**Kick-off memo: screw-together fire truck robot**

We sell toys online under our own brand. Parents ask for a building toy that a child can take apart and change many times. Reviews of such toys complain of lost tools, limp joints and pieces broken in the post. We want a transforming robot that a child screws together from fire vehicles.

**What it does**
- Standing, it is a robot. Its pieces also build five vehicles: ambulance, water tanker, ladder truck, crane truck and digger.
- A child from five years does all the rebuilding with one tool. The tool comes with the toy and has a place on the robot.
- The vehicles roll. The robot is posed by hand and keeps its pose, with a 20 g accessory on either arm.
- It leans forward at least 40 degrees at the hips and stays there. It stands unaided on a level table at every lean.
- A push gives light and sound from a 4.5 V supply of replaceable cells. This must also work when the electric part rides on a vehicle.

**Limits**
- Height 320 mm in its display pose. It ships assembled in that pose, in a carton measuring 360 x 260 x 230 mm inside.
- Mass under 1 kg.
- A child puts up to 1.5 N m on the tool. No fastener meant for the child may break.
- Indoor use. EN 71-1 and EN 62115 apply, including drops from 850 mm onto a hard floor. The cells must be locked in.

**Business**
- 100,000 sets a year.
- Retail price 39 euros, landed cost no more than 11 euros with the carton.

Processes and suppliers are open. Please come back with a layout, the joints worked out, and an honest list of what still needs testing.

# The design

**What the brief turns into**

- Rebuilding: every joint that the child opens needs a thread that survives repeated use and a head that one tool fits.
- Child's torque: 1.5 N m on a 7 mm plastic bolt, with friction of 0.25 in the thread and under the head, gives about 1.5 / 0.0022 = 680 N of pull.
- Arm: about 60 g with its centre within 55 mm of the shoulder, and 20 g at up to 130 mm with the hook arm folded back, ask 0.032 + 0.026 = 0.058 N m.
- Hips: about 480 g sits above them, centred some 100 mm up. At 45 degrees that is 0.48 x 9.81 x 0.10 x 0.71 = 0.33 N m.

**From five vehicles to one robot**

1. *One chassis for all.* Five different chassis would need five moulds and five sets of spares. The cost aim decides for a single chassis, 34 mm wide, with one bolt place in its deck for a body and one for an arm or the head. Ambulance and tanker are the feet. A third truck docks in the robot's back. The two arms and the head with the digger's boom each stand on any chassis by their own pivot.

2. *Hand-posed joints.* Motors would add gearboxes, wiring across joints and larger cells. At 11 euros landed they lose, and the brief asks only for held poses.

3. *The back truck and the tool.* The truck lies on its side, nose to the rear. The tool is a fire extinguisher, 34 mm across, so the child gets a proper handle. Hung behind the truck's bumper it would make the robot 205 + 34 = 239 mm deep and about 219 mm wide, which leaves only some 5 mm a side for padding in the carton's 230 mm. Its estimated 33 g would also sit 65 mm further back and move the centre of mass by 33 x 65 / 830 = 2.6 mm towards the rear axles. It hangs on the truck's roof instead, at the robot's side, on a T-rail with a sprung catch.

**Bolts that a child can drive**

4. *Thread.* Small steel screws would wear threads in ABS at each rebuild. I use nylon bolts with a coarse thread, 7 mm by 1.5 mm, and a hexagon head 11 mm across flats with a cross recess. There are 34 in four lengths. I estimate that the thread twists off at 1.8 N m and the blade cracks at 1.9 N m, with the nylon dry; both need testing.

5. *Wheels.* A bolt with a 9.5 mm shoulder bottoms on the chassis or the chest before its head reaches the hub. However hard the child turns, the wheel stays free.

6. *Factory joints.* Joints that the child should not open use thirty 2.6 x 8 mm screws, most of them sunk in wells.

**Joints that stay where they are put**

7. *Friction from rubber, not from bolt tension.* A joint that relies on a tight bolt goes limp when a child leaves it loose. Sixteen O-rings, squeezed by a fifth, brake hips, spread axes, elbows, wrists, digger and hatches.

8. *Hips.* Each leg turns on a 13.5 mm journal with a 13 x 2.5 mm ring. I estimate 0.35 N m a side, so 0.70 against the 0.33 needed, or about 0.48 with both arms forward and 20 g on each. Lugs stop the trunk at 15 degrees back and 45 forward.

9. *Ankles are fixed.* The feet are on wheels, and a leaning ankle would let them roll away. The leg, 27 by 36 mm in section, stands in a cradle inside the truck's body with a long bolt through both.

10. *Shoulders and neck.* These must also come out, so they are 18 mm nylon pivots, each held by one bolt from behind. An acetal leaf clicks into twelve notches. Its stiffness is 48 x 2800 x 1.7 / 26³ = 13 N/mm; bent 0.6 mm, where its rounded tip leaves the notch's flank, it presses with 8 N, and on a 9 mm radius with 45 degree flanks that is about 0.07 N m before friction. The arm needs 0.058, and the pivot's 0.1 mm of play in its bearing takes off 13 x 0.1 x 0.009 = 0.012, which is the whole margin. The price is steps of 30 degrees.

**Light and sound in the head alone**

11. *Cells.* Three AAA cells also give 4.5 V, but each is 44.5 mm long and the cell box is 41 mm wide inside. Three LR44 cells fit crosswise in a 21.5 mm pocket. A captive screw locks the door.

12. *Circuit.* A 29 x 23 mm board carries the sound chip, two eye lights and the button's switch; a 20 mm speaker sits in the cheek. Four leads run to two plugs of different widths, so they can't be swapped. No lead crosses a joint, and the head works on a vehicle as it does on the robot.

**Making 100,000 sets**

- *Shells, chassis, legs, arms:* injection-moulded ABS, mostly 1.5 mm walls, for toughness in drops and low cost per piece. Most shells part at their own seam, so bosses and ribs draw straight out. The ladder boom's two halves come from one mould.
- *Play bolts and pivots:* moulded PA6. The bolts are moulded lying, with slides for recess and core; their threads are then chased. Holes are tapped, which avoids unscrewing cores in a dozen moulds.
- *Nuts, detent leaves, hinge pins:* moulded acetal, which slides and springs well.
- *Tyres:* moulded PP. *Clear pieces:* moulded PC.
- *Driver blade:* moulded PA6 with 30 % glass. Only the last 3.2 mm is thin enough for the bolt's recess; behind it the blade is 4 mm thick.
- *Cell contacts:* stamped phosphor bronze, nickel-plated.
- *Circuit board:* FR4, with its parts soldered on.
- *Bought:* O-rings, small screws, washer, cells, speaker, switch, plugs and sockets, button pad.

**Putting it together, and taking it apart**

1. Stake hubs to tyres, and lamps, panes and plates to their shells.
2. Screw the pelvis shut and set it on the hip block.
3. Close the torso over its detents and nut. Bolt in both shoulders and the head, then dock the back truck.
4. Bolt the torso through the pelvis to the hip block.
5. Build each foot truck, stand its leg in it, and bolt the leg to its hip.
6. Add chest wheels and arms; hang up the extinguisher last.

To rebuild, the child takes off the legs, then the waist bolt, the back truck, and last the arms and head. In that order the tool reaches every bolt.

**Check against the brief**

- *Five vehicles:* partly met. The robot holds three chassis, so three vehicles stand at a time. All five at once need the set's two further chassis with cabs and wheels, which are no part of the robot and which the model that follows still lacks. They have still to find room in the carton, the 1 kg and the 11 euros. At some 90 g each they bring the upper estimate of 840 g to 1020 g, so at least 20 g must be saved first.
- *One tool, with a place on the robot:* met for everything the child rebuilds. Shell screws and cell door need a small household screwdriver.
- *Vehicles roll:* met on a smooth floor; the wheels have 0.4 mm of play on the diameter. On carpet the skids drag.
- *Pose with 20 g:* not shown yet at the shoulders, where only friction is left as a margin, so the detent needs a thicker leaf; friction at every joint is to be tested.
- *Lean of 40 degrees:* met, 45. Holding there is to be tested.
- *Stands at every lean:* met by calculation, with skids, and to be tested at both stops. On its wheels alone the robot would fall. At the rear stop I estimate the centre of mass 7 mm ahead of the rear axles, and 3 mm with both arms swung back; 20 g on each arm, 127 mm behind the axles, takes it to (830 x 3 - 40 x 127) / 870 = -3 mm. At the front stop the 480 g have swung 97 mm forward, so it lies at 7 + 480 x 97 / 830 = 63 mm, past the front axles at 60. Both arms held forward with 20 g each take it to at most (830 x 63 + 120 x 55 + 40 x 210) / 870 = 77 mm. So each foot truck has skids 1.5 mm clear of the table, on its bumper and at the rear of its body, since the shared chassis must still fit the dock. Rocking back onto them moves the centre of mass, some 165 mm up, by 1.5 / 24 x 165 = 10 mm, to 13 mm behind the rear axles; the skids stand 24 mm behind. Rocking forward moves it, then some 150 mm up, by 1.5 / 34 x 150 = 7 mm, to 84 mm; the front skids stand at 94.
- *Light and sound, 4.5 V, also on a vehicle:* met by layout. The draw, about 43 mA, is to be measured.
- *Height 320 mm:* met, with the raised hook as the highest point.
- *Carton:* met for the robot alone; the pose measures about 320 x 235 x 205 mm, against 360 x 260 x 230 inside.
- *Under 1 kg:* estimated at 730 to 840 g for the robot alone, to be weighed.
- *1.5 N m:* not met yet. The estimated margin of a fifth is for dry nylon; at room humidity it has little more than half that strength, so a bolt may break at about 1 N m. Filling the 2.4 mm core hole would win back far too little, so the bolts need a stronger material, such as nylon with glass fibre. The blade must be worked out for the same loss, and both tested.
- *EN 71-1, EN 62115, drops:* not met yet, since a pull on the extinguisher may break the hip block or torso. The rest is to be tested, first of all a drop on a truck's tail: the rear skids hang 28 mm down, and at 40 MPa a push of 40 x 28 x 4² / 6 / 28 = 107 N at their end breaks them. By then they have taken up some 0.1 J of the robot's 0.83 x 9.81 x 0.85 = 6.9 J, so both must be made much stronger or able to bend away. The tank's gives sooner, since it hangs from a floor 1.5 mm thick: bent before and behind the skid, that bears only about 2 x 40 x 28 x 1.5² / 6 / 28 = 30 N. Ribs inside the tank must tie it to the rear wall. The cell door is locked by a screw.
- *11 euros landed:* not costed. The shared chassis, the hand-posed joints and the doubled boom serve it. Cutting threads on 34 bolts works against it, and moulded threads are the first saving to price.
- *100,000 sets a year:* open. That is 3.4 million chased bolts for the robots alone, without the further chassis, and cavities and cycle times have to be worked out.

Weak spots that I accept:
- On a slope the robot rocks back onto its skids at about 7 degrees in the display pose, and falls at about 11.
- The driver has no clutch, so an adult can break a bolt.
- The basket arm meets the extinguisher at both ends of its swing.

One I don't accept: with the legs held fast, about 30 N on the extinguisher against a hip stop may damage the hip block or torso, and broken ABS cuts. Both must be made strong enough to outlast a child's pull there; that load has to be worked out and tested, and the extra ribs cost some grams.

I have still to put the stronger bolts, the thicker detent leaf, the stronger hip block and torso, the changed rear skids, and the ribs over the tank's skid, into the model that follows, and I won't release it without them.

design.py (build123d, millimetres) builds the pieces and their assembly, and ends with product, the parts list, where each made piece names the folder of its shop programs. Its other words: bodies: what moves as one, the first standing still; joins: how the copies of a body hold; joints: a tree, each at 0 in the pose drawn; stops: copies that meet at the end of a range; rolls: how it runs on the floor; cables: drawn only; order: each copy with the way it comes from, and how far; show: about six seconds of the product at work; along: threaded on before the wire is fixed; bends: pressed aside as the other moves; yearly: how many are made in a year; spec: the ratings, loads, sizes and flows of such a product; drives: what moves each axis; tools: tool points with their payload. Part 1 of 4:

FILE: design.py
"""Five-in-one screw-together fire robot: a hand-posed toy of injection-moulded shells and plastic play bolts."""

from math import atan2, cos, radians, sin, tan

from build123d import *


# The five vehicles share one chassis. Ambulance and tanker are the feet. The truck on the back comes out of its dock and takes the chest wheels
# on its rear axle. Either arm and the head come off with one play bolt each, and stand on any chassis by their pivot, with the deck bolt:
# ladder truck, crane and digger. The set's two further chassis with their cabs and wheels are no part of the robot

# Mouldings
WALL, RIB, DRAFT, FINE, GAP, TIGHT = 1.5, 1.2, 1, 0.7, 0.2, 0.08
SCREW_D, SCREW_L, SCREW_HEAD, SCREW_FLOOR = 2.6, 8, 4.9, 1.6  # shell screws
PILOT, SCREW_CLEAR, SCREW_WELL, BOSS_D, TUBE_D, BOSS_NEST = 2.05, 2.9, 5.4, 5.2, 8, 1
DOWEL, DOWEL_L, DOWEL_POST, STAKE_PLAY = 2.4, 2.6, 4, 0.15

# Play bolts
HEAD_AF, HEAD_H, HEAD_WELL, CROSS_L, CROSS_W, CROSS_DEEP = 11, 4.5, 13.6, 8.4, 2.2, 3
THREAD, PITCH, TAP_DRILL, RUN_OUT = 7, 1.5, 5.5, 2.3
BOLT_CLEAR, BOLT_CORE, LONG_THREAD_L, PLAIN = 7.4, 2.4, 18, 2.5  # a plain bore this deep bears the shank behind a shoulder
JOURNAL, JOURNAL_L, WHEEL_THREAD_L, SHORT_L, LONG_L = 9.5, 15, 16, 18, 45  # each engages about two diameters
HINGE_BOLT_L, HINGE_JOURNAL_L = 26, 7.5
NUT_AF, NUT_H, NUT_SEAT, THREAD_BOSS, BOLT_TUBE = 12, 2 * THREAD, WALL + 0.14, 12, 10.6

# Hinges hold their pose by O-rings (bore, cord), each squeezed by a fifth between a pin and its gland, or between a boom and its fork
RING, BIG_RING, SMALL_RING, HIP_RING = (5, 1.5), (9, 1.5), (3, 1), (13, 2.5)
SQUEEZE, GLAND_WIDTH, HINGE_PIN = 0.2, 4 / 3, 5.3

# Wheels
WHEEL_D, WHEEL_W, TYRE_BACK, HUB_D, HUB_FACE, HUB_WELL, STUDS, STUD_PCD = 40, 19, 2.6, 27, 18.2, 15.5, 8, 21
HUB_SEAT, HUB_RIM, TYRE_WEB, HUB_PEGS, PEG_R, WHEEL_PLAY, WHEEL_OFF = 12.4, 15.8, 1.6, 4, 11.3, 0.4, 0.7

# Trucks: z from the floor, the cab towards -y
FOOT_X, AXLE_Z, FRONT_AXLE, REAR_AXLE, TRACK = 43, WHEEL_D / 2, -57, 3, 16.6
CHASSIS_W, NOSE, TAIL, SILL, DECK = 17, -87, 24, 13, 29
POST_Y, POST_TOP, POST_CORE, BODY_KEY = -47, 72.7, 57, (-5, 5, -26, -24.2)
BODY_BOLT_Y, TURRET_BOLT_Y = -12, 15.8  # the deck bolt's places for a body, and for an arm or the head
CAB_TOP, CAB_STEP, CAB_REAR, PANE, GLAZING_LOW = 74, 1.5, -32, 1.1, 55.5
# A wing is its centre, its radius, the place of its crest across the truck, and its rounding
CAB = dict(half=25.5, wing=((-61.5, 25), 29, 25, 12), lamp=27, foot=-79.5, brow=-69, window=[(-40, 57, 2), (-64, 57, 2), (-61, 71, 2), (-41, 71, 2)])
BACK_CAB = dict(half=28.5, wing=((-58.5, 20), 27, 27, 8), lamp=12, foot=-82, brow=-64,
                window=[(-56.5, 56.5, 1), (-66, 56.5, 3), (-58, 71.5, 1), (-48.5, 71.5, 1)])
LOUVRES = [[(y, z), (y + 7, z), (y + 8.8, z + 3.2), (y + 1.8, z + 3.2)] for y, z in ((-54 + 2.5 * k, 55 + 4.4 * k) for k in range(4))]
SCREEN_Z, SCREEN_PILLAR = (58, 71.5), 5.2
ARCH_X, ARCH_R = 25, 22.5
HOOD_AT, HOOD_R, HOOD_W = (-66, 27), 27, 21
LAMP_Z, LAMP_D, LAMP_SEAT, LAMP_FLOOR, LAMP_PEG = 40, 11.6, 81.5, 2.65, 3.5
ROOF_TOP, ROOF_SEAT, BEACON_AT, BEACON = 81.5, 76.7, (15, -61), (11, 6)
BUMPER = [(0, -94.5, 100), (30, -92, 9), (35.5, -81), (35.5, -79)]
BUMPER_Z, BUMPER_SEAT, BUMPER_VENT = 21, -89.5, (13, 28, 16, 21.5)
SKID_Z, SKID_T, SKID_HALF, SKID_ROOT = 1.5, 4, 14, 35  # skids catch the robot at both stops of its hips: clearance, thickness, half width, top at the rear
CAN_Y, CAN_SLOT, SADDLE = -46, (-25, -10), (10, 20, 6.8, 8.4)  # the extinguisher's slot and saddle on the back roof
CAN_FINGER, CAN_CATCH = (3.2, 1.6), 0.9  # the finger under the slot: wide and thick, and the height of its catch

# Truck bodies, split along the middle; the shell screws enter from +x
BODY_FRONT, BODY_HALF, KEEL = -31.5, 27, 16.8
AMBULANCE = [(BODY_FRONT, DECK, 3), (BODY_FRONT, 82, 3.5), (23, 82, 3.5), (25.5, DECK, 3)]
AMBULANCE_WINDOW, PANE_PEGS = (-25, 18.5, 59.5, 76), [(-18, 57), (8, 57)]
TANK_Z, TANK_R, TANK_REAR = 55.5, 27.5, 32
WHEEL_BAY = [(-40, 20), (-40, 33), (-19, 33, 2), (-8, 44.5, 10), (45, 44.5), (45, 20)]
BODY_SCREWS, BODY_MEET = [(-23.5, 42.5), (16.9, 50.8)], -13  # the rear one is reached between the rungs of the tank's ladder
LADDER_Y, LADDER_W, LADDER_R, LADDER_FROM, LADDER_TO, LADDER_RUNGS = 13, 19, TANK_R + 0.1, -20, 48, 5
LADDER_PEGS = [(side * (LADDER_W - 3) / 2, angle) for side in (-1, 1) for angle in (12, 34)]  # along and round the tank
ANKLE_Z, ANKLE_TUBE, ANKLE_OUT, ANKLE_SEAT = 77, 17, 29, 17
HATCH_AT, HATCH_PIN, HATCH_L, HATCH_T, HATCH_RIBS = (13.8, 84.4), 3.2, 46, 4.2, (11, 31)

# Legs and hips
LEG_Y, LEG_HALF, LEG_DEEP, LEG_FOOT, LEG_BOLT_Z, LEG_STUD = -7.5, 13.5, 18, 51.5, 113, 16
TREAD_Z, TREAD_PITCH, TREADS, PLATE_T, LEG_CHAMFER = 85.6, 9.3, 6, 1.6, 1.6
PLATE_RING, PLATE_RIVETS, PLATE_BOSS, PLATE_COLLAR, LEG_COLLAR, RAISED = 12.6, 10, (-12.3, 98.5), 13.6, 10.8, 0.6  # radii of the beads; their height
LEG_WINDOW = (-7, 7, 85.5, 104)  # behind the side plate
HIP_Z, HIP_R, HIP_HANGER, HIP_JOURNAL, HIP_WALL, HIP_FLOAT, WASHER_D, WASHER_T = 147, 15.5, 9, 13.5, 7.6, 0.15, 20, 2.5
HIP_SWING, HIP_LEAN = 30, 15  # the hips swing this far to each side of this forward lean, so that the robot stands at both stops
HIP_LUG, HIP_LUG_H, HIP_LUG_ARC, HIP_LUG_AT = (9.2, 12.6), 2.6, 24, (40, 140)  # the stops: radii, height, length and places in degrees
LEG_SEAT, LEG_DOWELS, PLATE_PEGS = -9, [(0, 61), (0, 129)], [(10, 93), (10, 133)]
SPLIT_Y = -22  # pelvis, torso and head part here, and are drawn from here
HIP_BLOCK_Z, HIP_LIP_Z, PELVIS_Z, WAIST_Z, WAIST_KEY, HIP_KEY_X = 150, 157, 163, 188, (12, 9, 2.5), 21
PELVIS_FACE, PELVIS_PAD = [(-39.5, WAIST_Z), (-48, 174), (-45, PELVIS_Z)], (30, 39.5, 31)
PELVIS_END, PELVIS_STEP = [(42.5, WAIST_Z), (45, 174), (44, PELVIS_Z)], (18.5, 26, 2.5)
PELVIS_BACK, PELVIS_SCREWS, PELVIS_MEET = 26, [(-31, 175), (31, 175)], 30

# Torso: depths are measured from the split
SHOULDER_Z, TORSO_HALF, TORSO_DEEP, BARREL, END_PLATE, BACK_SLOPE = 230, 55, 28, (201, 259), 47.5, 246
RAIL, RAIL_TOP, RAIL_DEEP, CHEST_DEEP, BAR_SEAT = (20.3, 29), 261, 30, 29.2, 250
CHEST_WHEEL, CHEST_SEAT = (43, 231), 30.3
GRILLE = (17, 202, 36.5)  # half width, top, depth at the waist
CHEST_SCOOP = (19.3, 212, 2.6)  # the chest slopes in towards the grille: half width, top, depth
PANEL_BASE, PANEL_FACE, PANEL_H = [(20.1, 247.5), (20.1, 223), (9.6, 208)], [(15.4, 246.4), (15.4, 227), (7.4, 216)], 6.3
PANEL_RIVETS, PANEL_PEGS = [(13.2, 243.8), (13.2, 227.5), (5.8, 218.2)], [(0, 236), (0, 222)]
CHEST_WINDOW = (4, 17, 222.5, 241)  # behind the chest panel
BAR_HALF, BAR_TOP, BAR_FRONT, BAR_BACK, BAR_WALL = 20, 260.4, 29, 24, 1.4
TORSO_SCREWS, TORSO_MEET, BAR_SCREW = [(-28.5, 238), (28.5, 238), (-28.5, 212), (28.5, 212)], 16, (12.5, 255)

# Pivots of shoulders and neck, measured along the axis from the face of the bearing
PIVOT_D, PIVOT_BEARING, PIVOT_GAP, PIVOT_NECK, PIVOT_KEY = 18, 4, 0.5, 14, (16, 21.8, 2.4)
PIVOT_WAIST, PIVOT_FOOT, PIVOT_CORE = (11.6, 7.3), 2, (10.4, 7)  # waist and core: diameter and length
CLICK_W, CLICKS, CLICK_DEEP = 5, 12, 0.8
DETENT_SPAN, DETENT_T, DETENT_PRELOAD, DETENT_TOOTH = 26, 1.6, 0.2, 1.5  # the tooth seats on its flanks; its height is to their meeting point
CLICK_IN = PIVOT_BEARING + GAP
PIVOT_L, LOCK_AT = CLICK_IN + CLICK_W + PIVOT_WAIST[1] + PIVOT_FOOT, CLICK_IN + CLICK_W + PIVOT_WAIST[1] / 2
LOCK_SEAT, LOCK_BOSS = PIVOT_WAIST[0] / 2 + 0.3 + SHORT_L, PIVOT_D / 2 + 0.4  # a short bolt from behind ends in each pivot's waist
NECK_Z, NECK_COLLAR = 261, 22
LOCKS = [(LOCK_AT - TORSO_HALF, SHOULDER_Z), (TORSO_HALF - LOCK_AT, SHOULDER_Z), (0, NECK_Z - LOCK_AT)]

# The truck on the back lies on its side
BACK_FLOOR, BACK_AXLE_Y, BACK_Z = 8.5, 58, 224
# Its tail is docked in the torso, where a short bolt from below takes the place of a rear wheel
DOCK_BOLT = (BACK_FLOOR - AXLE_Z, BACK_AXLE_Y + FRONT_AXLE - REAR_AXLE - SPLIT_Y)
DOCK_SEAT, DOCK_END = BACK_Z - CHASSIS_W - 1.7, DOCK_BOLT[1] - HEAD_WELL / 2 - 1.7

# Arms: x runs outward from the robot's middle, y along the arm, z along the arm's hinges
BASKET_SWING, HOOK_SWING, HOOK_SPREAD, BASKET_BEND, HOOK_BEND = 60, 150, 10, 32, 10  # the pose, in degrees
DRUM_R, DRUM, BOOM_HALF = 28, (55.5, 67), 11
DRUM_SCREWS = [(61.2, -15), (61.2, 15)]
FORK, FORK_TOP, FORK_BOLT, FORK_SEAT = [(97, -15, 3), (96.5, 11.5, 3)], 23, (85.5, -1), 20
FORK_ROOT, INSERT, INSERT_T = (-15.5, 18), [(70.5, -10.5), (91.5, -10), (90.5, 7), (70, 11)], 1.6
INSERT_PEGS = [(73.5, -6), (73.5, 6.5)]
LADDER_L, LADDER_HALF, PIN_HEAD, PIN_L, ELBOW_HALF = 43, 10.5, 6.5, 26, 15
PIN_HEAD_L, PIN_KEY = 1, (5.7, 2.5)  # the hexagon under a pin's head: across flats, and long
TRUSS = [[(7.5, 19), (-0.5, 27), (7.5, 34)], [(-7.5, 13), (0, 18.5), (-7.5, 25)], [(7.5, 11), (7.5, 15.5), (1, 11)], [(-7.5, 29), (-1.5, 34), (-7.5, 35)]]
BASKET_RIM, BASKET_BAND, BASKET_FLOOR, BASKET_HALF, BASKET_Y, BASKET_FOOT = 17, 12.5, -9, 24.5, (11.2, 46), (17.5, 44)
BASKET_SLOTS = [(32, 38, -10), (36, 40, 0), (32, 38, 10)]  # in its floor: ends and place
BASKET_CHEEK = [(6.4, -6.5, 6.2), (11, 14), (-8.6, 20), (-8.6, 13), (-5.6, -6.5, 6.2)]
WRIST, WRIST_R, KNUCKLE = (2.1, 50.4), 4.8, 2
WRIST_PIN_END, WASHER = -3.1, (3.2, 7, 0.5)  # ISO 7089 M3: bore, outside, thickness
KNUCKLE_ROOM = [(-WRIST_R - 0.6, -7), (7, -7), (7, WRIST_R + 1), (-WRIST_R - 0.6, WRIST_R + 1, WRIST_R + 0.5)]
HAND = [(WRIST_R, -WRIST_R, 4.5), (WRIST_R, 2, 3), (2.2, 4.3), (2.2, 6.8), (-8.1, 15.4), (-15.4, 14.6), (-23.3, 6), (-19.9, 2.8), (-15.2, 7.3),
        (-10, 7.1), (-7, 2), (-13, 2.5), (-15.1, -2.1), (-10.7, -5), (-4.6, -WRIST_R)]
HAND_CORE = [(3.3, -3.3, 3.2), (3.3, 1.3), (0.8, 3.5), (0.8, 6.1), (-8.6, 13.9), (-14.7, 13.2), (-20.2, 7.2), (-19, 5.8), (-15.7, 8.8), (-9.1, 8.5),
             (-4.8, 0.6), (-12.1, 1), (-13.3, -1.6), (-10.4, -3.5), (-4.6, -3.3)]
CRANE_PIVOT, WINDOW_H, WINDOW_BACK = (96.5, -18), 13, 23.2
CRANE_FORK, CRANE_ROOT = [(105.2, -28.6, 8.4), (105.2, -12.6, 8.4)], (-19.5, 6)
CRANE_GAP, CRANE_SEAT, CRANE_FRONT, CRANE_REAR = 12.3, 14.5, 16.5, 19  # the fork's cheeks, from its middle
CRANE_L, CRANE_HALF, CRANE_TIP, CRANE_STEP, CRANE_RINGS, CRANE_RIVETS = 78, 11.5, 9, 36, (17, 51), (31, 41)
BLOCK, BLOCK_TOP, BLOCK_BARS = [(-19.5, -8, 2), (-19.5, 18, 10), (12, 18, 8), (12, -8, 7)], 17.5, [(-21, -14, -9, -1.5), (1.5, 13, 9.4, 19)]
BLOCK_SCREW, BLOCK_DOWEL, STUD_L, STUD_BOSS = (6.2, 13), (-16.7, -4.8), 4.6, 8.6
HOOK_AT, HOOK_T = (-10.5, 10), 5.2
HOOK_HUB = [(-6, -6.4, 3.5), (-5.6, 6.4, 4), (6.8, 6.4, 3), (6.8, 0.2, 2), (1.1, -6.4, 3)]
HOOK_CENTRE, HOOK_R, HOOK_ROUND, HOOK_ARC = (2.5, 22), 8.5, 4.5, (-80, 190)

# Head: depths are measured from the split, forward
HEAD_HALF, HEAD_Z, HEAD_FRONT, HEAD_BACK, CELL_BOX_TOP, CELL_BOX_BACK = 22, (261.5, 301.5), 15, 24, 284, 26
CHEEK_X, CHEEK_Z, CHEEK_FRONT, CHEEK_BACK, CHEEK_TIP = 36, (272.5, 300), 19.5, 8.5, 266.5
BROW_HALF, BROW_Z, BROW_DEEP, BROW_BACK, EYE_PLATE, EYE, EYE_D = 24, (277, 303.5), 26, 8, 22, (11, 285.5), 4
BROW_VENTS = [(10.4, 13), (14.2, 21)]
JAW, MOUTH_PLATE = [(20.5, 278), (19.5, 269), (10.5, 262.5)], [(16.5, 277), (15.5, 271), (9, 264)]
VISOR = [(0, 289.8), (4.5, 289.8), (7, 293), (20, 293), (20, 280.5), (17, 277.7), (5.5, 277.7), (2.8, 281.4), (0, 281.4)]
NOZZLE_Z, NOZZLE_D, NOZZLE_DEEP, NOZZLE_SEAT, NOZZLE_FOOT, LENS_D = 302.3, 19.4, 27.5, 19, 9.2, 16.4
LENS_AT, LENS_STUD, LENS_SEAT = NOZZLE_DEEP - 2.7, 2.8, 17  # its stud is staked behind the brow
BUTTON, BUTTON_TOP = (12, 8), 304.5
BUTTON_SEAT, BUTTON_FOOT, BUTTON_TRAVEL, BUTTON_PLAY, BUTTON_PAD = 298.5, 293, 0.55, 0.3, (5, 1.5)
HEAD_SCREWS, CELL_BOX_SCREWS, HEAD_MEET = [(-19.5, 292.5), (19.5, 292.5)], [(-16, 267.4), (16, 267.4)], 3
FACE_SCREWS, BOARD_SCREWS = [(-5, 272.5), (5, 272.5)], [(-11, 277.5), (11, 277.5)]
BOARD_HALF, BOARD_Z, BOARD_T = 14.5, (273, 296), 1.6
# Right-angle tact switch PTS645: its case wide and high, its ends from its pins; its plunger across, its tip from the pins, its axis over the board
SWITCH, PLUNGER = (6, 7.1, -0.9, 2.6), (3.5, 3.85, 4)
SWITCH_Z, BUTTON_AT = BUTTON_SEAT - BUTTON_PAD[1] - PLUNGER[1], BOARD_T + PLUNGER[2]
# PicoBlade sockets on the board's back: ways and place. The speaker's has a third way, so that the plugs can't be swapped
CELL_SOCKET, SPEAKER_SOCKET, PLUG_PITCH, SOCKET_BODY, PLUG_TOP = (2, (0, 276)), (3, (9.5, 290.5)), 1.25, (3.2, 4.2), 5.7
SPEAKER_D, SPEAKER_T, SPEAKER_AT = 20, 3.8, (30.4, 3.4, 286.3)
CELL_D, CELL_H, CELLS, CELL_AT, POCKET_HALF = 11.6, 5.4, 3, (-18, 274.5), 10.75  # LR44 (AG13) to IEC 60086
DOOR, DOOR_T, DOOR_SCREW, DOOR_NECK = (-17, 21, 266.5, 282.3), 1.6, (16, 277), (1.9, 2.2)
CONTACT_T, CONTACT_W, CONTACT_R, CONTACT_KINK = 0.2, 6, 0.6, 11.6  # the last is the depth of its tail's kink
CONTACT_LEGS, CONTACT_WAYS = (3.4, 12.4, 1.6, 7.8, 1.6), (-25, 0, 90, 173, 215)  # tail, back, fold, leaf and tip: lengths and headings
CONTACT_FREE, CONTACT_WINGS, CONTACT_GROOVE = 8, (9, 11.2), 0.45  # degrees that the free leaf stands further out; the wings' span and end
TAIL_W, TAIL_L, TAIL_HOLE = 3, 0.5, 1.2  # the solder tail

# The excavator's arm behind the head
STICK_AT, DIG_HALF, DIG_NOSE, DIG_SCREW, FIN = (42.4, 305), 10, 7.6, (33, 293.4), (2, 14, 289.4, 297.4)
DIG_BOOM = [(24.3, 286), (24.3, 298.5), (32, 310.2), (40, 312.6), (50, 312.6, 7.5), (50, 299, 5), (39, 286, 2)]
STICK_R, STICK_CHEEK, STICK_BOSS, STICK_SEAT, BUCKET_AT = 8.3, 13, 16, 13.2, (2.5, -21)
BUCKET_HALF, BUCKET_TILT, BUCKET = 16.5, -14, [(6.4, -14), (9.4, 5.5, 1.5), (20, 5.5, 2.5), (21, -14)]

# Extinguisher and screwdriver: z from the seam
CAN_R, CAN_TOP, CAN_BOTTOM, CAN_FOOT = 17, 42.5, -66.5, -59.5
CAN_WINDOW, CAN_BAR, LATCH_ANGLE, BARB = (5, 11, -19.5, -3.5), (-12, -10.5), -60, (6.2, 9, 0.65)  # the barb: its sides and its height
VALVE_Z, VALVE_R, VALVE_HALF, GAUGE_D, GAUGE_TICKS = 54, 12, 7.5, 13.5, 7
LEVERS = [[(-4.7, 7.5), (-10.8, 12.7, 6), (-17.4, 14.3, 0.7), (-17, 16.4, 0.7), (-7.5, 19, 20), (4.7, 18.5, 2), (8.8, 12.8, 0.7), (4.7, 8.5)],
          [(-9.4, -1), (-14.6, 4, 5), (-20.7, 2, 0.7), (-22.6, 4, 0.7), (-16, 9, 10), (-7.5, 10), (-4.7, 5.6)]]
HORN, HORN_DOWEL = [(3.4, 9.6), (3.4, 13.2), (4.7, 14.6), (7.3, 30)], (24.5, 0)
BLADE_TIP, BLADE_W, BLADE_T, BLADE_SOCKET = -52, 9.6, 4, 7
BLADE_BIT = CROSS_DEEP + GAP  # the thin cross that enters a bolt's head; behind it the blade has its full thickness
CAN_RAIL, RAIL_NECK, RAIL_HEAD = (4, 17), 3.6, (8, 1.8)  # the T-rail that it hangs by: its ends, its neck, its head wide and thick

# Ranges of the hinges that end where two mouldings meet, in degrees from the pose
SWING_RANGE, BOOM_RANGE, BASKET_RANGE, HAND_RANGE = (-83, 149), (-186, 15), (-124, 90), (-92, 6)
CRANE_RANGE, BLOCK_RANGE, HOOK_RANGE = (-192, 31), (-91, 6), (-16, 15)
STICK_RANGE, BUCKET_RANGE, HATCH_RANGES = (-2, 109), (-162, 32), [(-73, 3), (-62, 3)]

# Sketch planes: TOP draws (x, y) and rises along z; SIDE draws (y, z) and rises along x; FRONT draws (x, z) and rises along -y.
TOP, SIDE, FRONT = Plane.XY, Plane.YZ, Plane.XZ
ADD, CUT, TRIM, TOOL = Mode.ADD, Mode.SUBTRACT, Mode.INTERSECT, Mode.PRIVATE
KEEP = Mode.SUBTRACT  # taken out of a hollow before that is cut, so it stays as a rib or boss
SIDES = (-1, 1)

# Holes for the play bolts
NUT_TAPS = [(TOP, (0, 0), 0, NUT_H, NUT_H, 0)]
CHASSIS_TAPS = [*((SIDE, (y, AXLE_Z), side * TRACK, 0, 0, PLAIN) for y in (FRONT_AXLE, REAR_AXLE) for side in SIDES),
                (FRONT, (0, BUMPER_Z), -NOSE, -BUMPER_SEAT - SHORT_L - PITCH, -BUMPER_SEAT - SHORT_L - PITCH - RUN_OUT, 0),
                (TOP, (0, POST_Y), POST_TOP, POST_CORE, POST_CORE, 0)]
ANKLE_TAPS = [(SIDE, (LEG_Y, ANKLE_Z), LEG_HALF + 0.1, LONG_L - ANKLE_SEAT + 0.4, LONG_L - ANKLE_SEAT + 0.4, 0)]
LEG_TAPS = [(SIDE, (0, LEG_BOLT_Z), LEG_SEAT + 2, SHORT_L + LEG_SEAT + PITCH, SHORT_L + LEG_SEAT + PITCH + RUN_OUT, 0)]
HIP_END = FOOT_X - LEG_HALF + HIP_WALL + HIP_FLOAT
HIP_TAPS = [(SIDE, (LEG_Y - SPLIT_Y, HIP_Z), side * HIP_END, side * (HIP_END + WASHER_T - SHORT_L - 2.5), 0, 0) for side in SIDES]
CHEST_TAPS = [(FRONT, (side * CHEST_WHEEL[0], CHEST_WHEEL[1]), CHEST_SEAT, CHEST_SEAT - WHEEL_THREAD_L, CHEST_SEAT - WHEEL_THREAD_L, PLAIN) for side in SIDES]
LOCK_TAPS = [(FRONT, at, -LOCK_SEAT, -LOCK_BOSS, -LOCK_BOSS, PLAIN) for at in LOCKS]
PIVOT_TAPS = [(TOP, (0, 0), -PIVOT_L, -PIVOT_CORE[1], -PIVOT_CORE[1], 0)]
FORK_TAPS = [(TOP, FORK_BOLT, -BOOM_HALF, FORK_SEAT - LONG_L - 0.4, FORK_SEAT - LONG_L - 0.4, 0)]
CRANE_TAPS = [(TOP, CRANE_PIVOT, -BOOM_HALF, CRANE_SEAT - LONG_L - 0.4, CRANE_SEAT - LONG_L - 0.4, PLAIN)]
DIG_TAPS = [(SIDE, STICK_AT, HINGE_JOURNAL_L - STICK_SEAT, DIG_HALF, DIG_HALF, PLAIN)]


def sketch(points, inset=0):
    """A closed outline through corners (u, v) or (u, v, radius), drawn inset inside them."""
    if sum(a[0] * b[1] - b[0] * a[1] for a, b in zip(points, [*points[1:], points[0]])) < 0:
        points = points[::-1]
    corners, arcs = [Vector(p[0], p[1]) for p in points], []
    for k, here in enumerate(corners):
        come, go = (here - corners[k - 1]).normalized(), (corners[(k + 1) % len(corners)] - here).normalized()
        turn = atan2(come.cross(go).Z, come.dot(go))
        side = 1 if turn > 0 else -1
        inward = Vector(-come.Y - go.Y, come.X + go.X).normalized()
        tip = here + inward * (inset / cos(turn / 2))
        r = max(points[k][2] - side * inset, 0.3) if len(points[k]) > 2 and points[k][2] else 0
        reach = r * tan(abs(turn) / 2)
        arcs.append((tip - come * reach, tip + inward * (side * r * (1 / cos(turn / 2) - 1)), tip + go * reach, r))
    edges = []
    for (start, mid, end, r), following in zip(arcs, [*arcs[1:], arcs[0]]):
        if r:
            edges.append(Edge.make_three_point_arc(start, mid, end))
        if (following[0] - end).length > 1e-5:
            edges.append(Edge.make_line(end, following[0]))
    return Face(Wire(edges))


def rect(u0, u1, v0, v1, r=0):
    return [(u0, v0, r), (u1, v0, r), (u1, v1, r), (u0, v1, r)]


def both_sides(half):
    """The outline whose half at u > 0 is given."""
    return [*half, *[(-p[0], *p[1:]) for p in half[::-1] if p[0]]]


def polar(r, angle, centre=(0, 0)):
    return (centre[0] + r * cos(radians(angle)), centre[1] + r * sin(radians(angle)))


def hexagon(af, centre=(0, 0), turn=0, r=0):
    return [(*polar(af / 2 / cos(radians(30)), turn + 60 * k, centre), r) for k in range(6)]


def cross(length, width):
    a, b = length / 2, width / 2
    return both_sides([(b, -a), (b, -b), (a, -b), (a, b), (b, b), (b, a)])


def lean(height, draft=DRAFT):
    return abs(height) * tan(radians(draft))


def feature(solid, mode):
    if mode != TOOL:
        add(solid, mode=mode)
    return solid


def pad(plane, points, start, end, mode=ADD, inset=0, draft=DRAFT, edge=0, bevel=0):
    """Extrudes an outline from start to end with draft (negative: it widens); the far edge is rounded or bevelled."""
    levels = [(start, inset), (end, inset + lean(end - start, draft))]
    if bevel:
        knee = end - bevel * (1 if end > start else -1)
        levels[1:] = [(knee, inset + lean(knee - start, draft)), (end, levels[1][1] + bevel)]
    solid = Solid.make_loft([(plane.offset(h) * sketch(points, i)).outer_wire() for h, i in levels], ruled=True)
    if edge:
        solid = solid.fillet(edge, solid.faces().sort_by(Axis(plane.origin, plane.z_dir))[-1 if end > start else 0].edges())
    return feature(solid, mode)


def spin(plane, centre, profile, mode=ADD, inset=0, start=0, arc=360):
    """Revolves a profile of (radius, height) corners about the plane's normal through centre."""
    origin = plane.from_local_coords((*centre, 0))
    radial = plane.x_dir * cos(radians(start)) + plane.y_dir * sin(radians(start))
    section = Plane(origin, radial, radial.cross(plane.z_dir)) * sketch(profile, inset)
    return feature(Solid.revolve(section, arc, Axis(origin, plane.z_dir)), mode)


def rod(plane, centre, d, start, end, mode=ADD, draft=0, edge=0, bevel=0):
    """A round boss or hole, d across at start, with draft towards end (negative: it widens)."""
    r, way = d / 2 - lean(end - start, draft), 1 if end > start else -1
    tip = [(r, end - way * bevel), (r - bevel, end)] if bevel else [(r, end, edge)]
    return spin(plane, centre, [(0, start), (d / 2, start), *tip, (0, end)], mode)


def socket(plane, centre, d, mouth, floor, lead=0.4):
    """A straight hole with a lead-in at its mouth."""
    way = 1 if floor > mouth else -1
    spin(plane, centre, [(0, mouth - way), (d / 2 + lead, mouth - way), (d / 2 + lead, mouth), (d / 2, mouth + way * lead), (d / 2, floor), (0, floor)], CUT)


def screw_tubes(plane, places, meet, root, mode=KEEP):
    """On the half that the shell screws enter: tubes that reach from its wall to the other half's bosses at meet."""
    for at in places:
        rod(plane, at, TUBE_D, meet - (BOSS_NEST if root > meet else -BOSS_NEST), root, mode, draft=-FINE)


def screw_wells(plane, places, meet, outside):
    """Through each tube: a nest for the boss, a floor for the screw's head, and a well for the driver."""
    way = 1 if outside > meet else -1
    nest, seat = meet - way * BOSS_NEST, meet + way * SCREW_FLOOR
    if nest * way < 0:
        screw_tubes(plane, places, meet, 0, ADD)
    for at in places:
        spin(plane, at, [(0, nest), (BOSS_D / 2 + 0.3, nest), (BOSS_D / 2 + 0.1, meet), (SCREW_CLEAR / 2, meet), (SCREW_CLEAR / 2, seat),
                         (SCREW_WELL / 2, seat),
                         (SCREW_WELL / 2 + lean(outside - seat, FINE), outside), (0, outside)], CUT)


def screw_bosses(plane, places, meet, root, mode=KEEP):
    """On the other half: bosses from meet to its wall."""
    for at in places:
        rod(plane, at, BOSS_D, meet, root, mode, draft=-FINE)


def screw_pilots(plane, places, meet, floor):
    way, r = 1 if floor > meet else -1, PILOT / 2
    for at in places:
        spin(plane, at, [(0, meet), (r + 0.3, meet), (r, meet + way * 0.3), (r - lean(floor - meet, FINE), floor), (0, floor)], CUT)


def dowel(plane, at, start, way, d=DOWEL):
    """A short peg that lines up two halves in a hole d across its flats."""
    rod(plane, at, d + TIGHT, start, start + way * DOWEL_L, bevel=0.3)


def flats(d, at, count=6):
    """A polygonal hole: its flats crush on a round peg, and so take up the scatter of moulding without splitting the boss."""
    return [polar(d / 2 / cos(radians(180 / count)), k * 360 / count, at) for k in range(count)]


def dowel_hole(plane, at, mouth, floor, d=DOWEL, count=6):
    """Straight for the peg's length, with a lead-in, and drafted beyond."""
    way, depth = 1 if floor > mouth else -1, abs(floor - mouth)
    levels = [(0, -0.25), (0.25, 0), (min(depth, DOWEL_L), 0), *([(depth, lean(depth))] if depth > DOWEL_L else [])]
    add(Solid.make_loft([(plane.offset(mouth + way * h) * sketch(flats(d, at, count), i)).outer_wire() for h, i in levels], ruled=True), mode=CUT)


def stake(plane, at, start, seat, upset, d=DOWEL):
    """A stud through a wall that ends at seat; as moulded it stands straight, and once fitted it is melted down to a head."""
    way = 1 if seat > start else -1
    rod(plane, at, d, start, seat if upset else seat + way * 1.6 * d, draft=FINE)
    if upset:
        rod(plane, at, 1.8 * d, seat, seat + way * d / 2, edge=0.4 * d)


def eye(plane, at, pin, start, end, ring=None):
    """A running hole for a hinge pin, whose core is drawn out at start; with a ring, its gland opens there."""
    rod(plane, at, pin + GAP, end, start, CUT, draft=-FINE)
    if ring:
        cord = ring[1]
        rod(plane, at, pin + 2 * cord * (1 - SQUEEZE), start, start + GLAND_WIDTH * (cord if end > start else -cord), CUT, draft=DRAFT if ring is HIP_RING else 0)


def pin_screw(plane, at, inside, outside):
    """Through a fork's cheek: the well of the screw that holds a hinge pin."""
    seat = inside + (SCREW_FLOOR if outside > inside else -SCREW_FLOOR)
    rod(plane, at, SCREW_CLEAR, inside, seat, CUT)
    rod(plane, at, SCREW_WELL, seat, outside, CUT, draft=-FINE)


def pin_seat(plane, at, inside, outside):
    """Through a fork's other cheek: the recess for a hinge pin's head, over the hexagon that keeps the pin from turning."""
    floor = outside - PIN_HEAD_L - GAP
    socket(plane, at, PIN_HEAD + 2 * GAP, outside, floor, 0.2)
    pad(plane, hexagon(PIN_KEY[0], at), inside, floor, CUT, draft=-FINE)


def ring_backing(side):
    """In a boom's hollow: the thicker wall behind the groove at its root."""
    reach = BIG_RING[0] / 2 + GLAND_WIDTH * BIG_RING[1] + WALL + GAP
    pad(TOP, rect(-15, 15, -15, reach), side * (BOOM_HALF - BIG_RING[1] * (1 - SQUEEZE) - WALL), side * BOOM_HALF, KEEP, draft=-FINE)


def ring_groove(side):
    """Round the bolt at a boom's root: its ring stands proud, and so presses on the fork however the bolt has settled."""
    inner, cord = BIG_RING[0] / 2 + 0.15, BIG_RING[1]
    spin(TOP, (0, 0), rect(inner, inner + GLAND_WIDTH * cord, side * BOOM_HALF, side * (BOOM_HALF - cord * (1 - SQUEEZE))), CUT)


def tap(holes):
    """Threaded holes (plane, place, mouth, end of the thread, floor of the drilling, depth of the plain bore before the thread)."""
    for plane, at, mouth, end, floor, plain in holes:
        if plain:
            socket(plane, at, THREAD + GAP, mouth, mouth + (plain if end > mouth else -plain), 0.25)
            rod(plane, at, THREAD, mouth, end, CUT)
        else:
            socket(plane, at, THREAD, mouth, end, 0.5)
        if floor != end:
            rod(plane, at, TAP_DRILL, end, floor, CUT)


def nut_trap(plane, u, floor, top, root):
    """Ribs in a half shell: two keep a play nut from turning, and a third, up to top, shuts it in over the floor."""
    way = 1 if root > 0 else -1
    for side in SIDES:
        pad(plane, rect(u + side * (NUT_AF / 2 + GAP), u + side * (NUT_AF / 2 + GAP + RIB), floor - 1, floor + 6), 0, root, KEEP, draft=-FINE)
    pad(plane, rect(u - RIB / 2, u + RIB / 2, floor + NUT_H + 2 * GAP, top), 0, root, KEEP, draft=-FINE)
    pad(plane, rect(u - RIB / 2 - 0.09, u + RIB / 2 + 0.09, floor - 1, top - 1), way * 7.2, root, KEEP, draft=-FINE)


# ---------------------------------------------------------------- fasteners and wheels
def play_bolt(length, journal=0):
    """Hexagon head with a cross recess on a cored shank, which keeps its full diameter up to the shoulder; the origin is under the head."""
    r, top = THREAD / 2, HEAD_H
    neck = [(JOURNAL / 2, 0), (JOURNAL / 2, -journal), (r, -journal, 0.4)] if journal else [(r, 0)]
    cored = -length / 2 if length > SHORT_L else -0.2
    with BuildPart() as bolt:
        pad(TOP, hexagon(HEAD_AF, r=1), 0, top, draft=0, edge=0.4)
        spin(TOP, (0, 0), [(0, 0), *neck, (r, 1 - length), (r - 1, -length), (0, -length)])
        pad(TOP, cross(CROSS_L, CROSS_W), top, top - CROSS_DEEP, CUT, draft=4)
        rod(TOP, (0, 0), BOLT_CORE, -length, cored, CUT, draft=FINE)
        if length > SHORT_L:
            rod(TOP, (0, 0), BOLT_CORE, top - CROSS_DEEP, cored + WALL, CUT, draft=FINE)
    return bolt.part


def make_wheel_bolt():
    return play_bolt(JOURNAL_L + WHEEL_THREAD_L, JOURNAL_L)


def make_hinge_bolt():
    return play_bolt(HINGE_BOLT_L, HINGE_JOURNAL_L)


def make_short_bolt():
    return play_bolt(SHORT_L)


def make_long_bolt():
    return play_bolt(LONG_L)


def make_nut():
    with BuildPart() as nut:
        pad(TOP, hexagon(NUT_AF, r=0.6), 0, NUT_H, draft=FINE)
        tap(NUT_TAPS)
    return nut.part


def make_ring(bore, cord):  # bought: NBR O-ring
    with BuildPart() as ring:
        Torus((bore + cord) / 2, cord / 2)
    return ring.part


def make_tyre():
    r, seat, w, back = WHEEL_D / 2, HUB_D / 2, WHEEL_W, TYRE_BACK
    with BuildPart() as tyre:
        spin(TOP, (0, 0), [(r - 1.45, back), (r - 0.5, back, 0.4), (r + 0.25, (w + back) / 2, 32), (r - 0.6, w, 2.8), (seat + 2, w, 0.4),
                           (seat + 1.6, w - 0.6), (seat + 0.9, w - 0.6), (seat + 0.7, w - 0.3),
                           (seat + 0.3, w - 0.3), (seat, w - 0.8), (seat - 0.1, HUB_SEAT), (PEG_R - 2.6, HUB_SEAT),
                           (PEG_R - 2.6, HUB_SEAT - TYRE_WEB), (seat + 1.2, HUB_SEAT - TYRE_WEB),
                           (seat + 1.4, w - 1.5, 0.6), (r - 1.65, w - 1.5, 1.7)])
        for k in range(HUB_PEGS):
            rod(TOP, polar(PEG_R, k * 360 / HUB_PEGS), DOWEL + STAKE_PLAY, HUB_SEAT, HUB_SEAT - TYRE_WEB, CUT)
    return tyre.part


def make_hub(upset=True):
    r, floor, bore = HUB_D / 2 - 0.3, JOURNAL_L - WHEEL_OFF - GAP, (JOURNAL + WHEEL_PLAY) / 2
    with BuildPart() as hub:
        spin(TOP, (0, 0), [(bore + 0.4, 0), (bore + 1.4, 0), (bore + 1.6, floor - WALL), (HUB_WELL / 2 + 1.5, floor - WALL, 0.8),
                           (HUB_WELL / 2 + 1.6, HUB_FACE - WALL, 0.4),
                           (r - 1.6, HUB_FACE - WALL, 0.4), (r - 1.5, HUB_SEAT), (r - 0.2, HUB_SEAT), (r, HUB_RIM), (r, HUB_FACE, 0.3),
                           (HUB_WELL / 2 + 0.3, HUB_FACE, 0.6),
                           (HUB_WELL / 2, floor), (bore + 0.25, floor), (bore + 0.08, floor - 0.3), (bore, floor / 2), (bore + 0.08, 0.3)])
        for k in range(HUB_PEGS):  # lugs whose studs are staked behind the tyre's web
            spoke = TOP.rotated((0, 0, k * 360 / HUB_PEGS))
            pad(spoke, rect(HUB_WELL / 2 + 1, r - 0.5, -1.35, 1.35), HUB_SEAT, HUB_FACE - 1, draft=-FINE)
            stake(spoke, (PEG_R, 0), HUB_SEAT, HUB_SEAT - TYRE_WEB, upset)
        for k in range(STUDS):  # moulded wheel nuts
            at = polar(STUD_PCD / 2, k * 360 / STUDS)
            pad(TOP, hexagon(2.8, at), HUB_FACE, HUB_FACE + 0.7, draft=5)
            rod(TOP, at, 1.7, HUB_FACE + 0.7, HUB_FACE + 1.4, draft=5, edge=0.5)
    return hub.part


# ---------------------------------------------------------------- trucks
def make_chassis():
    plan, axles = rect(-CHASSIS_W, CHASSIS_W, NOSE - 0.1, TAIL, 3), (FRONT_AXLE, REAR_AXLE)
    housing = lambda at, z: [(at - 6.3, DECK), (at - 6.1, z - 6.2, 5.9), (at + 6.1, z - 6.2, 5.9), (at + 6.3, DECK)]
    with BuildPart() as frame:
        pad(TOP, plan, SILL, DECK, edge=1)
        with BuildPart(mode=CUT):  # hollow underneath, less the housings of the bolts' threads
            pad(TOP, plan, SILL, DECK - WALL, inset=WALL)
            pad(FRONT, housing(0, BUMPER_Z), -FRONT_AXLE, -NOSE, KEEP, draft=0)
            pad(TOP, rect(-9, 9, FRONT_AXLE - 8.5, FRONT_AXLE + 2), SILL, DECK - WALL)
            for y in axles:
                pad(SIDE, housing(y, AXLE_Z), -TRACK, TRACK, KEEP, draft=0)
        for y in axles:
            for side in SIDES:
                rod(SIDE, (y, AXLE_Z), JOURNAL + 0.6, side * TRACK, side * (CHASSIS_W + 1), CUT)  # seat for the bolt's shoulder
            pad(TOP, rect(-14, 14, y - 3.8, y + 3.2, 1), DECK, DECK - 2.9, CUT, draft=5)
        pad(TOP, rect(-3.8, 3.8, NOSE + 2.2, FRONT_AXLE - 10, 1), DECK, DECK - 2, CUT, draft=5)
        for side in SIDES:  # under the bonnet
            pad(TOP, rect(side * 8, side * 14, NOSE + 4, FRONT_AXLE - 9, 2), DECK - WALL, DECK, CUT, draft=-DRAFT)
        # post for the roof bolt, and ribs that locate cab and body
        rod(TOP, (0, POST_Y), 12.8, DECK, POST_TOP, draft=FINE, bevel=0.4)
        rod(TOP, (0, POST_Y), 9.2, SILL, POST_CORE, CUT, draft=FINE)
        tap(CHASSIS_TAPS)
        pad(TOP, rect(-13, 13, CAB_REAR - WALL - GAP - RIB, CAB_REAR - WALL - GAP), DECK, DECK + 3, bevel=0.3)
        pad(TOP, rect(*BODY_KEY), DECK, DECK + 2.5, bevel=0.3)
        for y in (BODY_BOLT_Y, TURRET_BOLT_Y):
            rod(TOP, (0, y), BOLT_CLEAR, DECK - WALL, DECK, CUT)
    return frame.part


def cabin(cab, inset, start, end, mode=ADD):
    """The cabin between two heights: its windscreen leans back, the other walls have draft."""
    def ring(z):
        rise = (z - DECK) / (CAB_TOP - DECK)
        half, front, rear = cab["half"] - lean(z - DECK), cab["foot"] + (cab["brow"] - cab["foot"]) * rise, CAB_REAR - lean(z - DECK)
        return TOP.offset(z) * sketch(both_sides([(half, front, 5), (half, rear, 4)]), inset)
    loft([ring(start), ring(end)], ruled=True, mode=mode)


def bonnet(cab, inset):
    """The barrel-shaped hood between two rounded wings."""
    with BuildSketch(TOP.offset(HOOD_AT[1]), mode=TOOL) as hood:
        with BuildLine():
            y, r = HOOD_AT[0], HOOD_R - inset
            ThreePointArc((-HOOD_W, y - r + 4.4), (0, y - r), (HOOD_W, y - r + 4.4))
            Polyline((HOOD_W, y - r + 4.4), (HOOD_W, y), (-HOOD_W, y), (-HOOD_W, y - r + 4.4))
        make_face()
    revolve(TOP.offset(HOOD_AT[1]) * hood.sketch_local.face(), Axis((0, *HOOD_AT), (1, 0, 0)))
    centre, r, crest, half = cab["wing"]
    r, half = r - inset, half - inset
    for x in (-crest, crest):
        spin(SIDE, centre, [(0, x - half), (r, x - half, half), (r, x + half, half), (0, x + half)], start=-90)


def lamp_backing(x):
    with BuildPart(mode=TOOL) as backing:
        pad(FRONT, [(x - 8.2, LAMP_Z + 12), (x - 7.6, LAMP_Z - 7.8, 7.3), (x + 7.6, LAMP_Z - 7.8, 7.3), (x + 8.2, LAMP_Z + 12)], 75, 95, draft=0)
        pad(TOP, rect(x - 10, x + 10, -96, 2.4 - LAMP_SEAT), LAMP_Z - 9, LAMP_Z + 13, TRIM, draft=-DRAFT)
    return backing.part


def lamp_socket(x):
    rod(FRONT, (x, LAMP_Z), LAMP_D + 2 * GAP, LAMP_SEAT, 95, CUT, draft=-DRAFT)
    rod(FRONT, (x, LAMP_Z), LAMP_PEG + STAKE_PLAY, LAMP_SEAT, LAMP_SEAT - LAMP_FLOOR, CUT)


def windscreen(cab, reach):
    half = cab["half"] - SCREEN_PILLAR
    return pad(FRONT, rect(-half, half, *SCREEN_Z, 2.5), -cab["brow"] - 3, reach, TOOL, draft=-DRAFT)


def side_window(cab, side, reach):
    return pad(SIDE, cab["window"], side * (cab["half"] - 3.5), side * reach, TOOL, draft=-DRAFT)


def cab_shell(cab, ribs=()):
    with BuildPart() as shell:
        cabin(cab, 0, DECK, CAB_TOP)
        cabin(cab, 2.2, CAB_TOP, CAB_TOP + CAB_STEP)  # spigot for the roof
        bonnet(cab, 0)
        split(bisect_by=TOP.offset(DECK))
        with BuildPart(mode=CUT):
            cabin(cab, WALL, DECK - 1, CAB_TOP - 1.6)
            cabin(cab, 3.6, CAB_TOP - 1.6, CAB_TOP + CAB_STEP - WALL)
            bonnet(cab, WALL)
            for x in (-cab["lamp"], cab["lamp"]):  # backing of the lamp sockets
                add(lamp_backing(x), mode=KEEP)
        add(windscreen(cab, -cab["foot"]), mode=CUT)
        for side in SIDES:
            rod(SIDE, (FRONT_AXLE, AXLE_Z), 2 * ARCH_R, side * ARCH_X, side * 40, CUT)
            add(side_window(cab, side, 32), mode=CUT)
            lamp_socket(side * cab["lamp"])
            for rib in ribs:
                pad(SIDE, rib, side * (cab["half"] - 1.2), side * 32, CUT, draft=0)
        rod(TOP, (0, POST_Y), BOLT_CLEAR, CAB_TOP - 2, CAB_TOP + CAB_STEP, CUT)
    return shell.part


def make_cab():
    return cab_shell(CAB)


def make_back_cab():
    return cab_shell(BACK_CAB, LOUVRES)


def glazing(cab):
    """One tinted cup lines the cabin; the roof bolt clamps it between post and cab."""
    low, ceiling = GLAZING_LOW, CAB_TOP + CAB_STEP - WALL
    with BuildPart() as cup:
        cabin(cab, WALL + 0.15, low, CAB_TOP - 1.7)
        cabin(cab, 3.8, CAB_TOP - 1.7, ceiling)
        with BuildPart(mode=CUT):
            cabin(cab, WALL + 0.15 + PANE, low - 1, CAB_TOP - 1.7 - PANE)
            cabin(cab, 3.8 + PANE, CAB_TOP - 1.7 - PANE, POST_TOP)
        rod(TOP, (0, POST_Y), BOLT_CLEAR, POST_TOP, ceiling, CUT)
        for side in SIDES:  # open where the cab has no window
            pad(TOP, rect(side * 7, side * (cab["half"] - 7), cab["brow"] + 6.5, CAB_REAR - 7, 2), POST_TOP, ceiling, CUT, draft=-DRAFT)
        pad(FRONT, both_sides([(cab["half"] - 6, low - 1), (cab["half"] - 6.5, CAB_TOP - 4, 2)]), -CAB_REAR, 5 - CAB_REAR, CUT, draft=0)
    return cup.part


def make_glazing():
    return glazing(CAB)


def make_back_glazing():
    return glazing(BACK_CAB)


def beacon_plan(x=0, y=0):
    return rect(x - BEACON[0] / 2, x + BEACON[0] / 2, y - BEACON[1] / 2, y + BEACON[1] / 2, 1.5)


def can_slot():
    """The extinguisher's rail slides down under the two lips of a slit, onto a stop; the catch of a finger springs up behind it."""
    (mouth, stop), (wide, thick), neck, head = CAN_SLOT, CAN_FINGER, RAIL_NECK / 2 + GAP, RAIL_HEAD[0] / 2 + GAP
    floor, end = ROOF_TOP - WALL - RAIL_HEAD[1] - GAP, stop + CAN_RAIL[0] - CAN_RAIL[1]
    pad(TOP, rect(stop, stop + 2, CAN_Y - head, CAN_Y + head), floor - thick, ROOF_TOP - 1, draft=-FINE)
    pad(TOP, [(stop, CAN_Y - neck), (stop, CAN_Y + neck), (mouth + 1, CAN_Y + neck), (mouth, CAN_Y + neck + 1), (mouth, CAN_Y + head), (-31, CAN_Y + head + 1),
              (-31, CAN_Y - head - 1), (mouth, CAN_Y - head), (mouth, CAN_Y - neck - 1), (mouth + 1, CAN_Y - neck)], floor - GAP, ROOF_TOP, CUT, draft=-FINE)
    pad(FRONT, [(stop + 1, floor - thick), (stop + 1, floor), (end, floor), (end - CAN_CATCH, floor + CAN_CATCH, 0.3), (mouth - 0.5, floor), (mouth - 0.5, floor - thick)],
        -CAN_Y - wide / 2, -CAN_Y + wide / 2, draft=0)


def roof(cab, slope):
    half, seat, top = cab["half"] - 0.2, CAB_TOP + CAB_STEP, ROOF_TOP
    plan = both_sides([(half, cab["brow"] - 0.8, 6), (half, CAB_REAR - 0.3, 5.5)])
    with BuildPart() as lid:
        pad(TOP, plan, CAB_TOP, CAB_TOP + 1.4)
        pad(TOP, plan, CAB_TOP + 1.4, top, inset=lean(1.4), draft=slope, edge=2.5)
        with BuildPart(mode=CUT):
            pad(TOP, plan, CAB_TOP, top - WALL, inset=WALL, draft=slope)
            rod(TOP, (0, POST_Y), HEAD_WELL + 4, seat, top, KEEP, draft=-DRAFT)
        rod(TOP, (0, POST_Y), HEAD_WELL + 1, ROOF_SEAT, top, CUT, draft=-2)
        rod(TOP, (0, POST_Y), BOLT_CLEAR, seat, ROOF_SEAT, CUT)
        for side in SIDES:
            if cab is BACK_CAB:
                pad(TOP, rect(*SADDLE[:2], *(CAN_Y + side * y for y in SADDLE[2:])), top, top + 1.5, draft=5)
            else:
                pad(TOP, beacon_plan(side * BEACON_AT[0], BEACON_AT[1]), top - WALL - 1, top, CUT, inset=-0.15, draft=0)
        if cab is BACK_CAB:
            can_slot()
    return lid.part


def make_roof():
    return roof(CAB, 16)


def make_back_roof():
    return roof(BACK_CAB, 8)


def make_beacon():
    """An arch with a groove over its back. It stands on the cab's top, and its flange lies under the roof."""
    flange, deck = ROOF_TOP - WALL - CAB_TOP - CAB_STEP - 0.1, ROOF_TOP - CAB_TOP - CAB_STEP
    half, deep = BEACON[0] / 2, BEACON[1] / 2
    with BuildPart() as beacon:
        spin(FRONT, (0, deck - 1), [(0, -deep), (half, 0.25 - deep, 1.5), (half, -0.6), (half - 0.4, 0), (half, 0.6), (half, deep - 0.25, 1.5), (0, deep)], start=-90)
        split(bisect_by=TOP.offset(deck - 1))
        pad(TOP, beacon_plan(), flange, deck - 1, draft=0)
        pad(TOP, beacon_plan(), 0, flange, inset=-0.7, draft=2)
        pad(TOP, beacon_plan(), 0, deck + 1.2, CUT, inset=1.3, draft=2, edge=0.2)
    return beacon.part


def make_headlamp(upset=True):
    """A dome whose stud is staked behind the floor of its socket in the cab."""
    r, peg = LAMP_D / 2, LAMP_PEG / 2 + 0.35
    with BuildPart() as lamp:
        spin(TOP, (0, 0), [(0, 0), (peg, 0), (peg + 0.1, 7.3, 0.4), (r - 1.6, 5.6, 0.8), (r - 1.4, 0), (r, 0), (r - 0.1, 6.6, 3), (r / 2.4, 9, 5), (0, 9)])
        stake(TOP, (0, 0), 0, -LAMP_FLOOR, upset, LAMP_PEG)
    return lamp.part

def make_bumper():
    plan, back = both_sides(BUMPER), -BUMPER[-1][1]
    face = rect(-37, 37, SILL, DECK)
    with BuildPart() as bumper:
        pad(TOP, plan, SILL - 1, DECK, draft=0, bevel=1.6)
        pad(FRONT, face, back, back + 17, TRIM, draft=FINE)
        with BuildPart(mode=CUT):
            pad(TOP, both_sides([*BUMPER[:-1], (BUMPER[-1][0] + 0.3, 5 - back)]), SILL, DECK, inset=2.2, draft=0)
            pad(FRONT, face, back - 1, back + 17, TRIM, inset=WALL, draft=FINE)
            rod(FRONT, (0, BUMPER_Z), HEAD_WELL + 3.4, -NOSE + 0.1, back + 17, KEEP, draft=-DRAFT)
        pad(TOP, rect(-CHASSIS_W - GAP, CHASSIS_W + GAP, NOSE - 0.2, -back + 1), SILL - 1, DECK + 1, CUT, draft=0)
        rod(FRONT, (0, BUMPER_Z), HEAD_WELL - 0.4, -BUMPER_SEAT, back + 17, CUT, draft=-DRAFT)
        rod(FRONT, (0, BUMPER_Z), BOLT_CLEAR, back, -BUMPER_SEAT, CUT)
        pad(FRONT, both_sides([(SKID_HALF, SKID_Z, 1), (SKID_HALF, SILL + 1.2)]), -BUMPER_SEAT - 1, SKID_T - BUMPER_SEAT - 1, draft=FINE, bevel=0.6)  # front skid
        x0, x1, z0, z1 = BUMPER_VENT
        with BuildPart(mode=CUT):  # two shallow vents
            for side in SIDES:
                pad(FRONT, rect(side * x0, side * x1, z0, z1, 0.8), back + 8, back + 17, draft=-2)
            pad(TOP, plan, SILL, DECK, KEEP, inset=0.7, draft=0)
    return bumper.part


# ---------------------------------------------------------------- truck bodies
def ambulance_body(side, inset):
    pad(SIDE, AMBULANCE, 0, side * (BODY_HALF - inset), inset=inset, edge=2.4 - inset)


def tank_body(side, inset):
    spin(Plane((0, 0, TANK_Z), (0, 0, 1), (0, 1, 0)), (0, 0), [(0, BODY_FRONT + inset - 0.1), (TANK_R - inset, BODY_FRONT + inset - 0.1, 4 - inset),
                                                                 (TANK_R - inset, TANK_REAR - inset + 0.1, 9 - inset), (0, TANK_REAR - inset + 0.1)],
         start=-20 * side)
    pad(SIDE, rect(BODY_FRONT - 1, TAIL + 1, DECK, TANK_Z, 3), 0, side * (KEEL - inset), inset=inset)
    pad(SIDE, rect(BODY_FRONT, TANK_REAR, DECK + 0.05, 90), 0, side * 30, TRIM, inset=inset, draft=FINE)


def ladder_seats():
    """For each of the ladder's studs: along and up from the tank's axis, out to the tank's skin, and out to the flat for its head."""
    return [(along, up, out, round(((TANK_R - WALL) ** 2 - (up + 3.2) ** 2) ** 0.5, 1)) for along, angle in LADDER_PEGS for out, up in [polar(TANK_R, angle)]]


def truck_half(body, side, upset=True):
    """Half of a rear body with the slot, cradle and tube that hold the leg, and the hatch's bearing. The ankle bolt enters from -x."""
    slot, ankle, (y, z), root = side * (LEG_HALF + 0.1), (LEG_Y, ANKLE_Z), HATCH_AT, side * 30
    toe, heel = LEG_Y - LEG_DEEP - 0.15, LEG_Y + LEG_DEEP + 0.15
    behind = heel + 1.6 if side < 0 else TAIL + 2 if body is ambulance_body else TAIL - 1
    cradle = [(BODY_FRONT, LEG_FOOT - 2), (behind, LEG_FOOT - 2), (behind, LEG_FOOT + 2.4), (heel, LEG_FOOT + 2.4), (heel, LEG_FOOT), (toe, LEG_FOOT),
              (toe, LEG_FOOT + 2.4),
              (toe - 2, LEG_FOOT + 2.4), (toe - 2, LEG_FOOT), (BODY_FRONT, LEG_FOOT)]
    with BuildPart() as half:
        body(side, 0)
        pad(SIDE, WHEEL_BAY, side * (KEEL - 0.1), root, CUT, draft=-DRAFT)
        skid = TAIL + 2 * GAP  # the rear skid hangs behind the chassis
        pad(SIDE, [(skid, SKID_Z, 1), (skid + SKID_T, SKID_Z, 1), (skid + SKID_T, SKID_ROOT), (skid, SKID_ROOT)], 0, side * SKID_HALF, draft=FINE, bevel=0.4)
        rod(SIDE, ankle, ANKLE_TUBE + 0.6, slot, side * ANKLE_OUT, edge=0.6, draft=DRAFT)
        pad(SIDE, [(y - 3.7, z - 9), (y - 3.7, z + 3.7, 3.6), (y + 3.7, z + 3.7, 3.6), (y + 3.7, z - 9)], slot, slot + side * 4.2, edge=0.6)
        with BuildPart(mode=CUT):  # hollow, less ribs and bosses
            body(side, WALL)
            pad(SIDE, WHEEL_BAY, side * (KEEL - WALL), root, KEEP, inset=-WALL, draft=-DRAFT)
            pad(SIDE, cradle, 0, root, KEEP, draft=-FINE)
            nut_trap(SIDE, BODY_BOLT_Y, DECK + WALL, LEG_FOOT - 0.5, root)
            rod(SIDE, ankle, ANKLE_TUBE - 0.2, slot, root, KEEP, draft=-FINE)
            (screw_tubes if side > 0 else screw_bosses)(SIDE, BODY_SCREWS, BODY_MEET, root)
            if side > 0:
                rear, level = BODY_SCREWS[1]
                pad(SIDE, rect(rear - 2.6, rear + 2.6, WHEEL_BAY[-2][1], level), KEEL - WALL + 0.1, root, KEEP, draft=-DRAFT)  # ties the rear tube to the wheel bay
            if body is tank_body:
                for along, up, _, seat in ladder_seats():
                    rod(SIDE, (LADDER_Y + along, TANK_Z + up), 5.4, side * seat, root, KEEP, draft=-DRAFT)
        if body is ambulance_body:
            with BuildPart(mode=CUT):
                pad(SIDE, rect(*AMBULANCE_WINDOW, 1.5), side * (BODY_HALF - WALL), side * BODY_HALF, draft=-4)
                rod(SIDE, ankle, ANKLE_TUBE + 1.2, side * (BODY_HALF - WALL), side * ANKLE_OUT, KEEP, draft=DRAFT)
            pad(SIDE, rect(TAIL + 0.2, TAIL + 3.8, 32, 47, 1), 0, side * (BODY_HALF + 0.5), edge=0.5)  # tail lamp
            for at in PANE_PEGS:
                stake(SIDE, at, side * (BODY_HALF - WALL), side * (BODY_HALF - WALL - PANE), upset)
        else:
            for along, up, _, seat in ladder_seats():
                rod(SIDE, (LADDER_Y + along, TANK_Z + up), DOWEL + STAKE_PLAY, side * seat, root, CUT, draft=-FINE)
        pad(SIDE, rect(LEG_Y - LEG_DEEP - 0.8, y + HATCH_T + 2, ANKLE_Z - 6, 95), 0, slot, CUT, draft=FINE)
        eye(SIDE, HATCH_AT, HATCH_PIN, slot, slot + side * 4.2, SMALL_RING if side > 0 else None)
        if side > 0:
            rod(SIDE, ankle, HEAD_WELL + 0.8, slot + 3.4, ANKLE_OUT, CUT, draft=-DRAFT)
            rod(SIDE, ankle, THREAD_BOSS - 0.2, slot + 3.4, ANKLE_TAPS[0][3], draft=DRAFT)
            tap(ANKLE_TAPS)
            screw_wells(SIDE, BODY_SCREWS, BODY_MEET, root)
        else:
            rod(SIDE, ankle, HEAD_WELL, -ANKLE_SEAT, -ANKLE_OUT, CUT, draft=-DRAFT)
            rod(SIDE, ankle, BOLT_CLEAR, slot, -ANKLE_SEAT, CUT, draft=-DRAFT)
            screw_pilots(SIDE, BODY_SCREWS, BODY_MEET, -21)
        rod(TOP, (0, BODY_BOLT_Y), BOLT_CLEAR, DECK - 1, DECK + SHORT_L, CUT)
        pad(SIDE, rect(BODY_KEY[2] - GAP, BODY_KEY[3] + GAP, DECK - 1, DECK + 3), 0, side * (BODY_KEY[1] + GAP), CUT, draft=FINE)
    return half.part


def make_ambulance_left(upset=True):
    return truck_half(ambulance_body, 1, upset)


def make_ambulance_right(upset=True):
    return truck_half(ambulance_body, -1, upset)


def make_tank_left():
    return truck_half(tank_body, 1)


def make_tank_right():
    return truck_half(tank_body, -1)
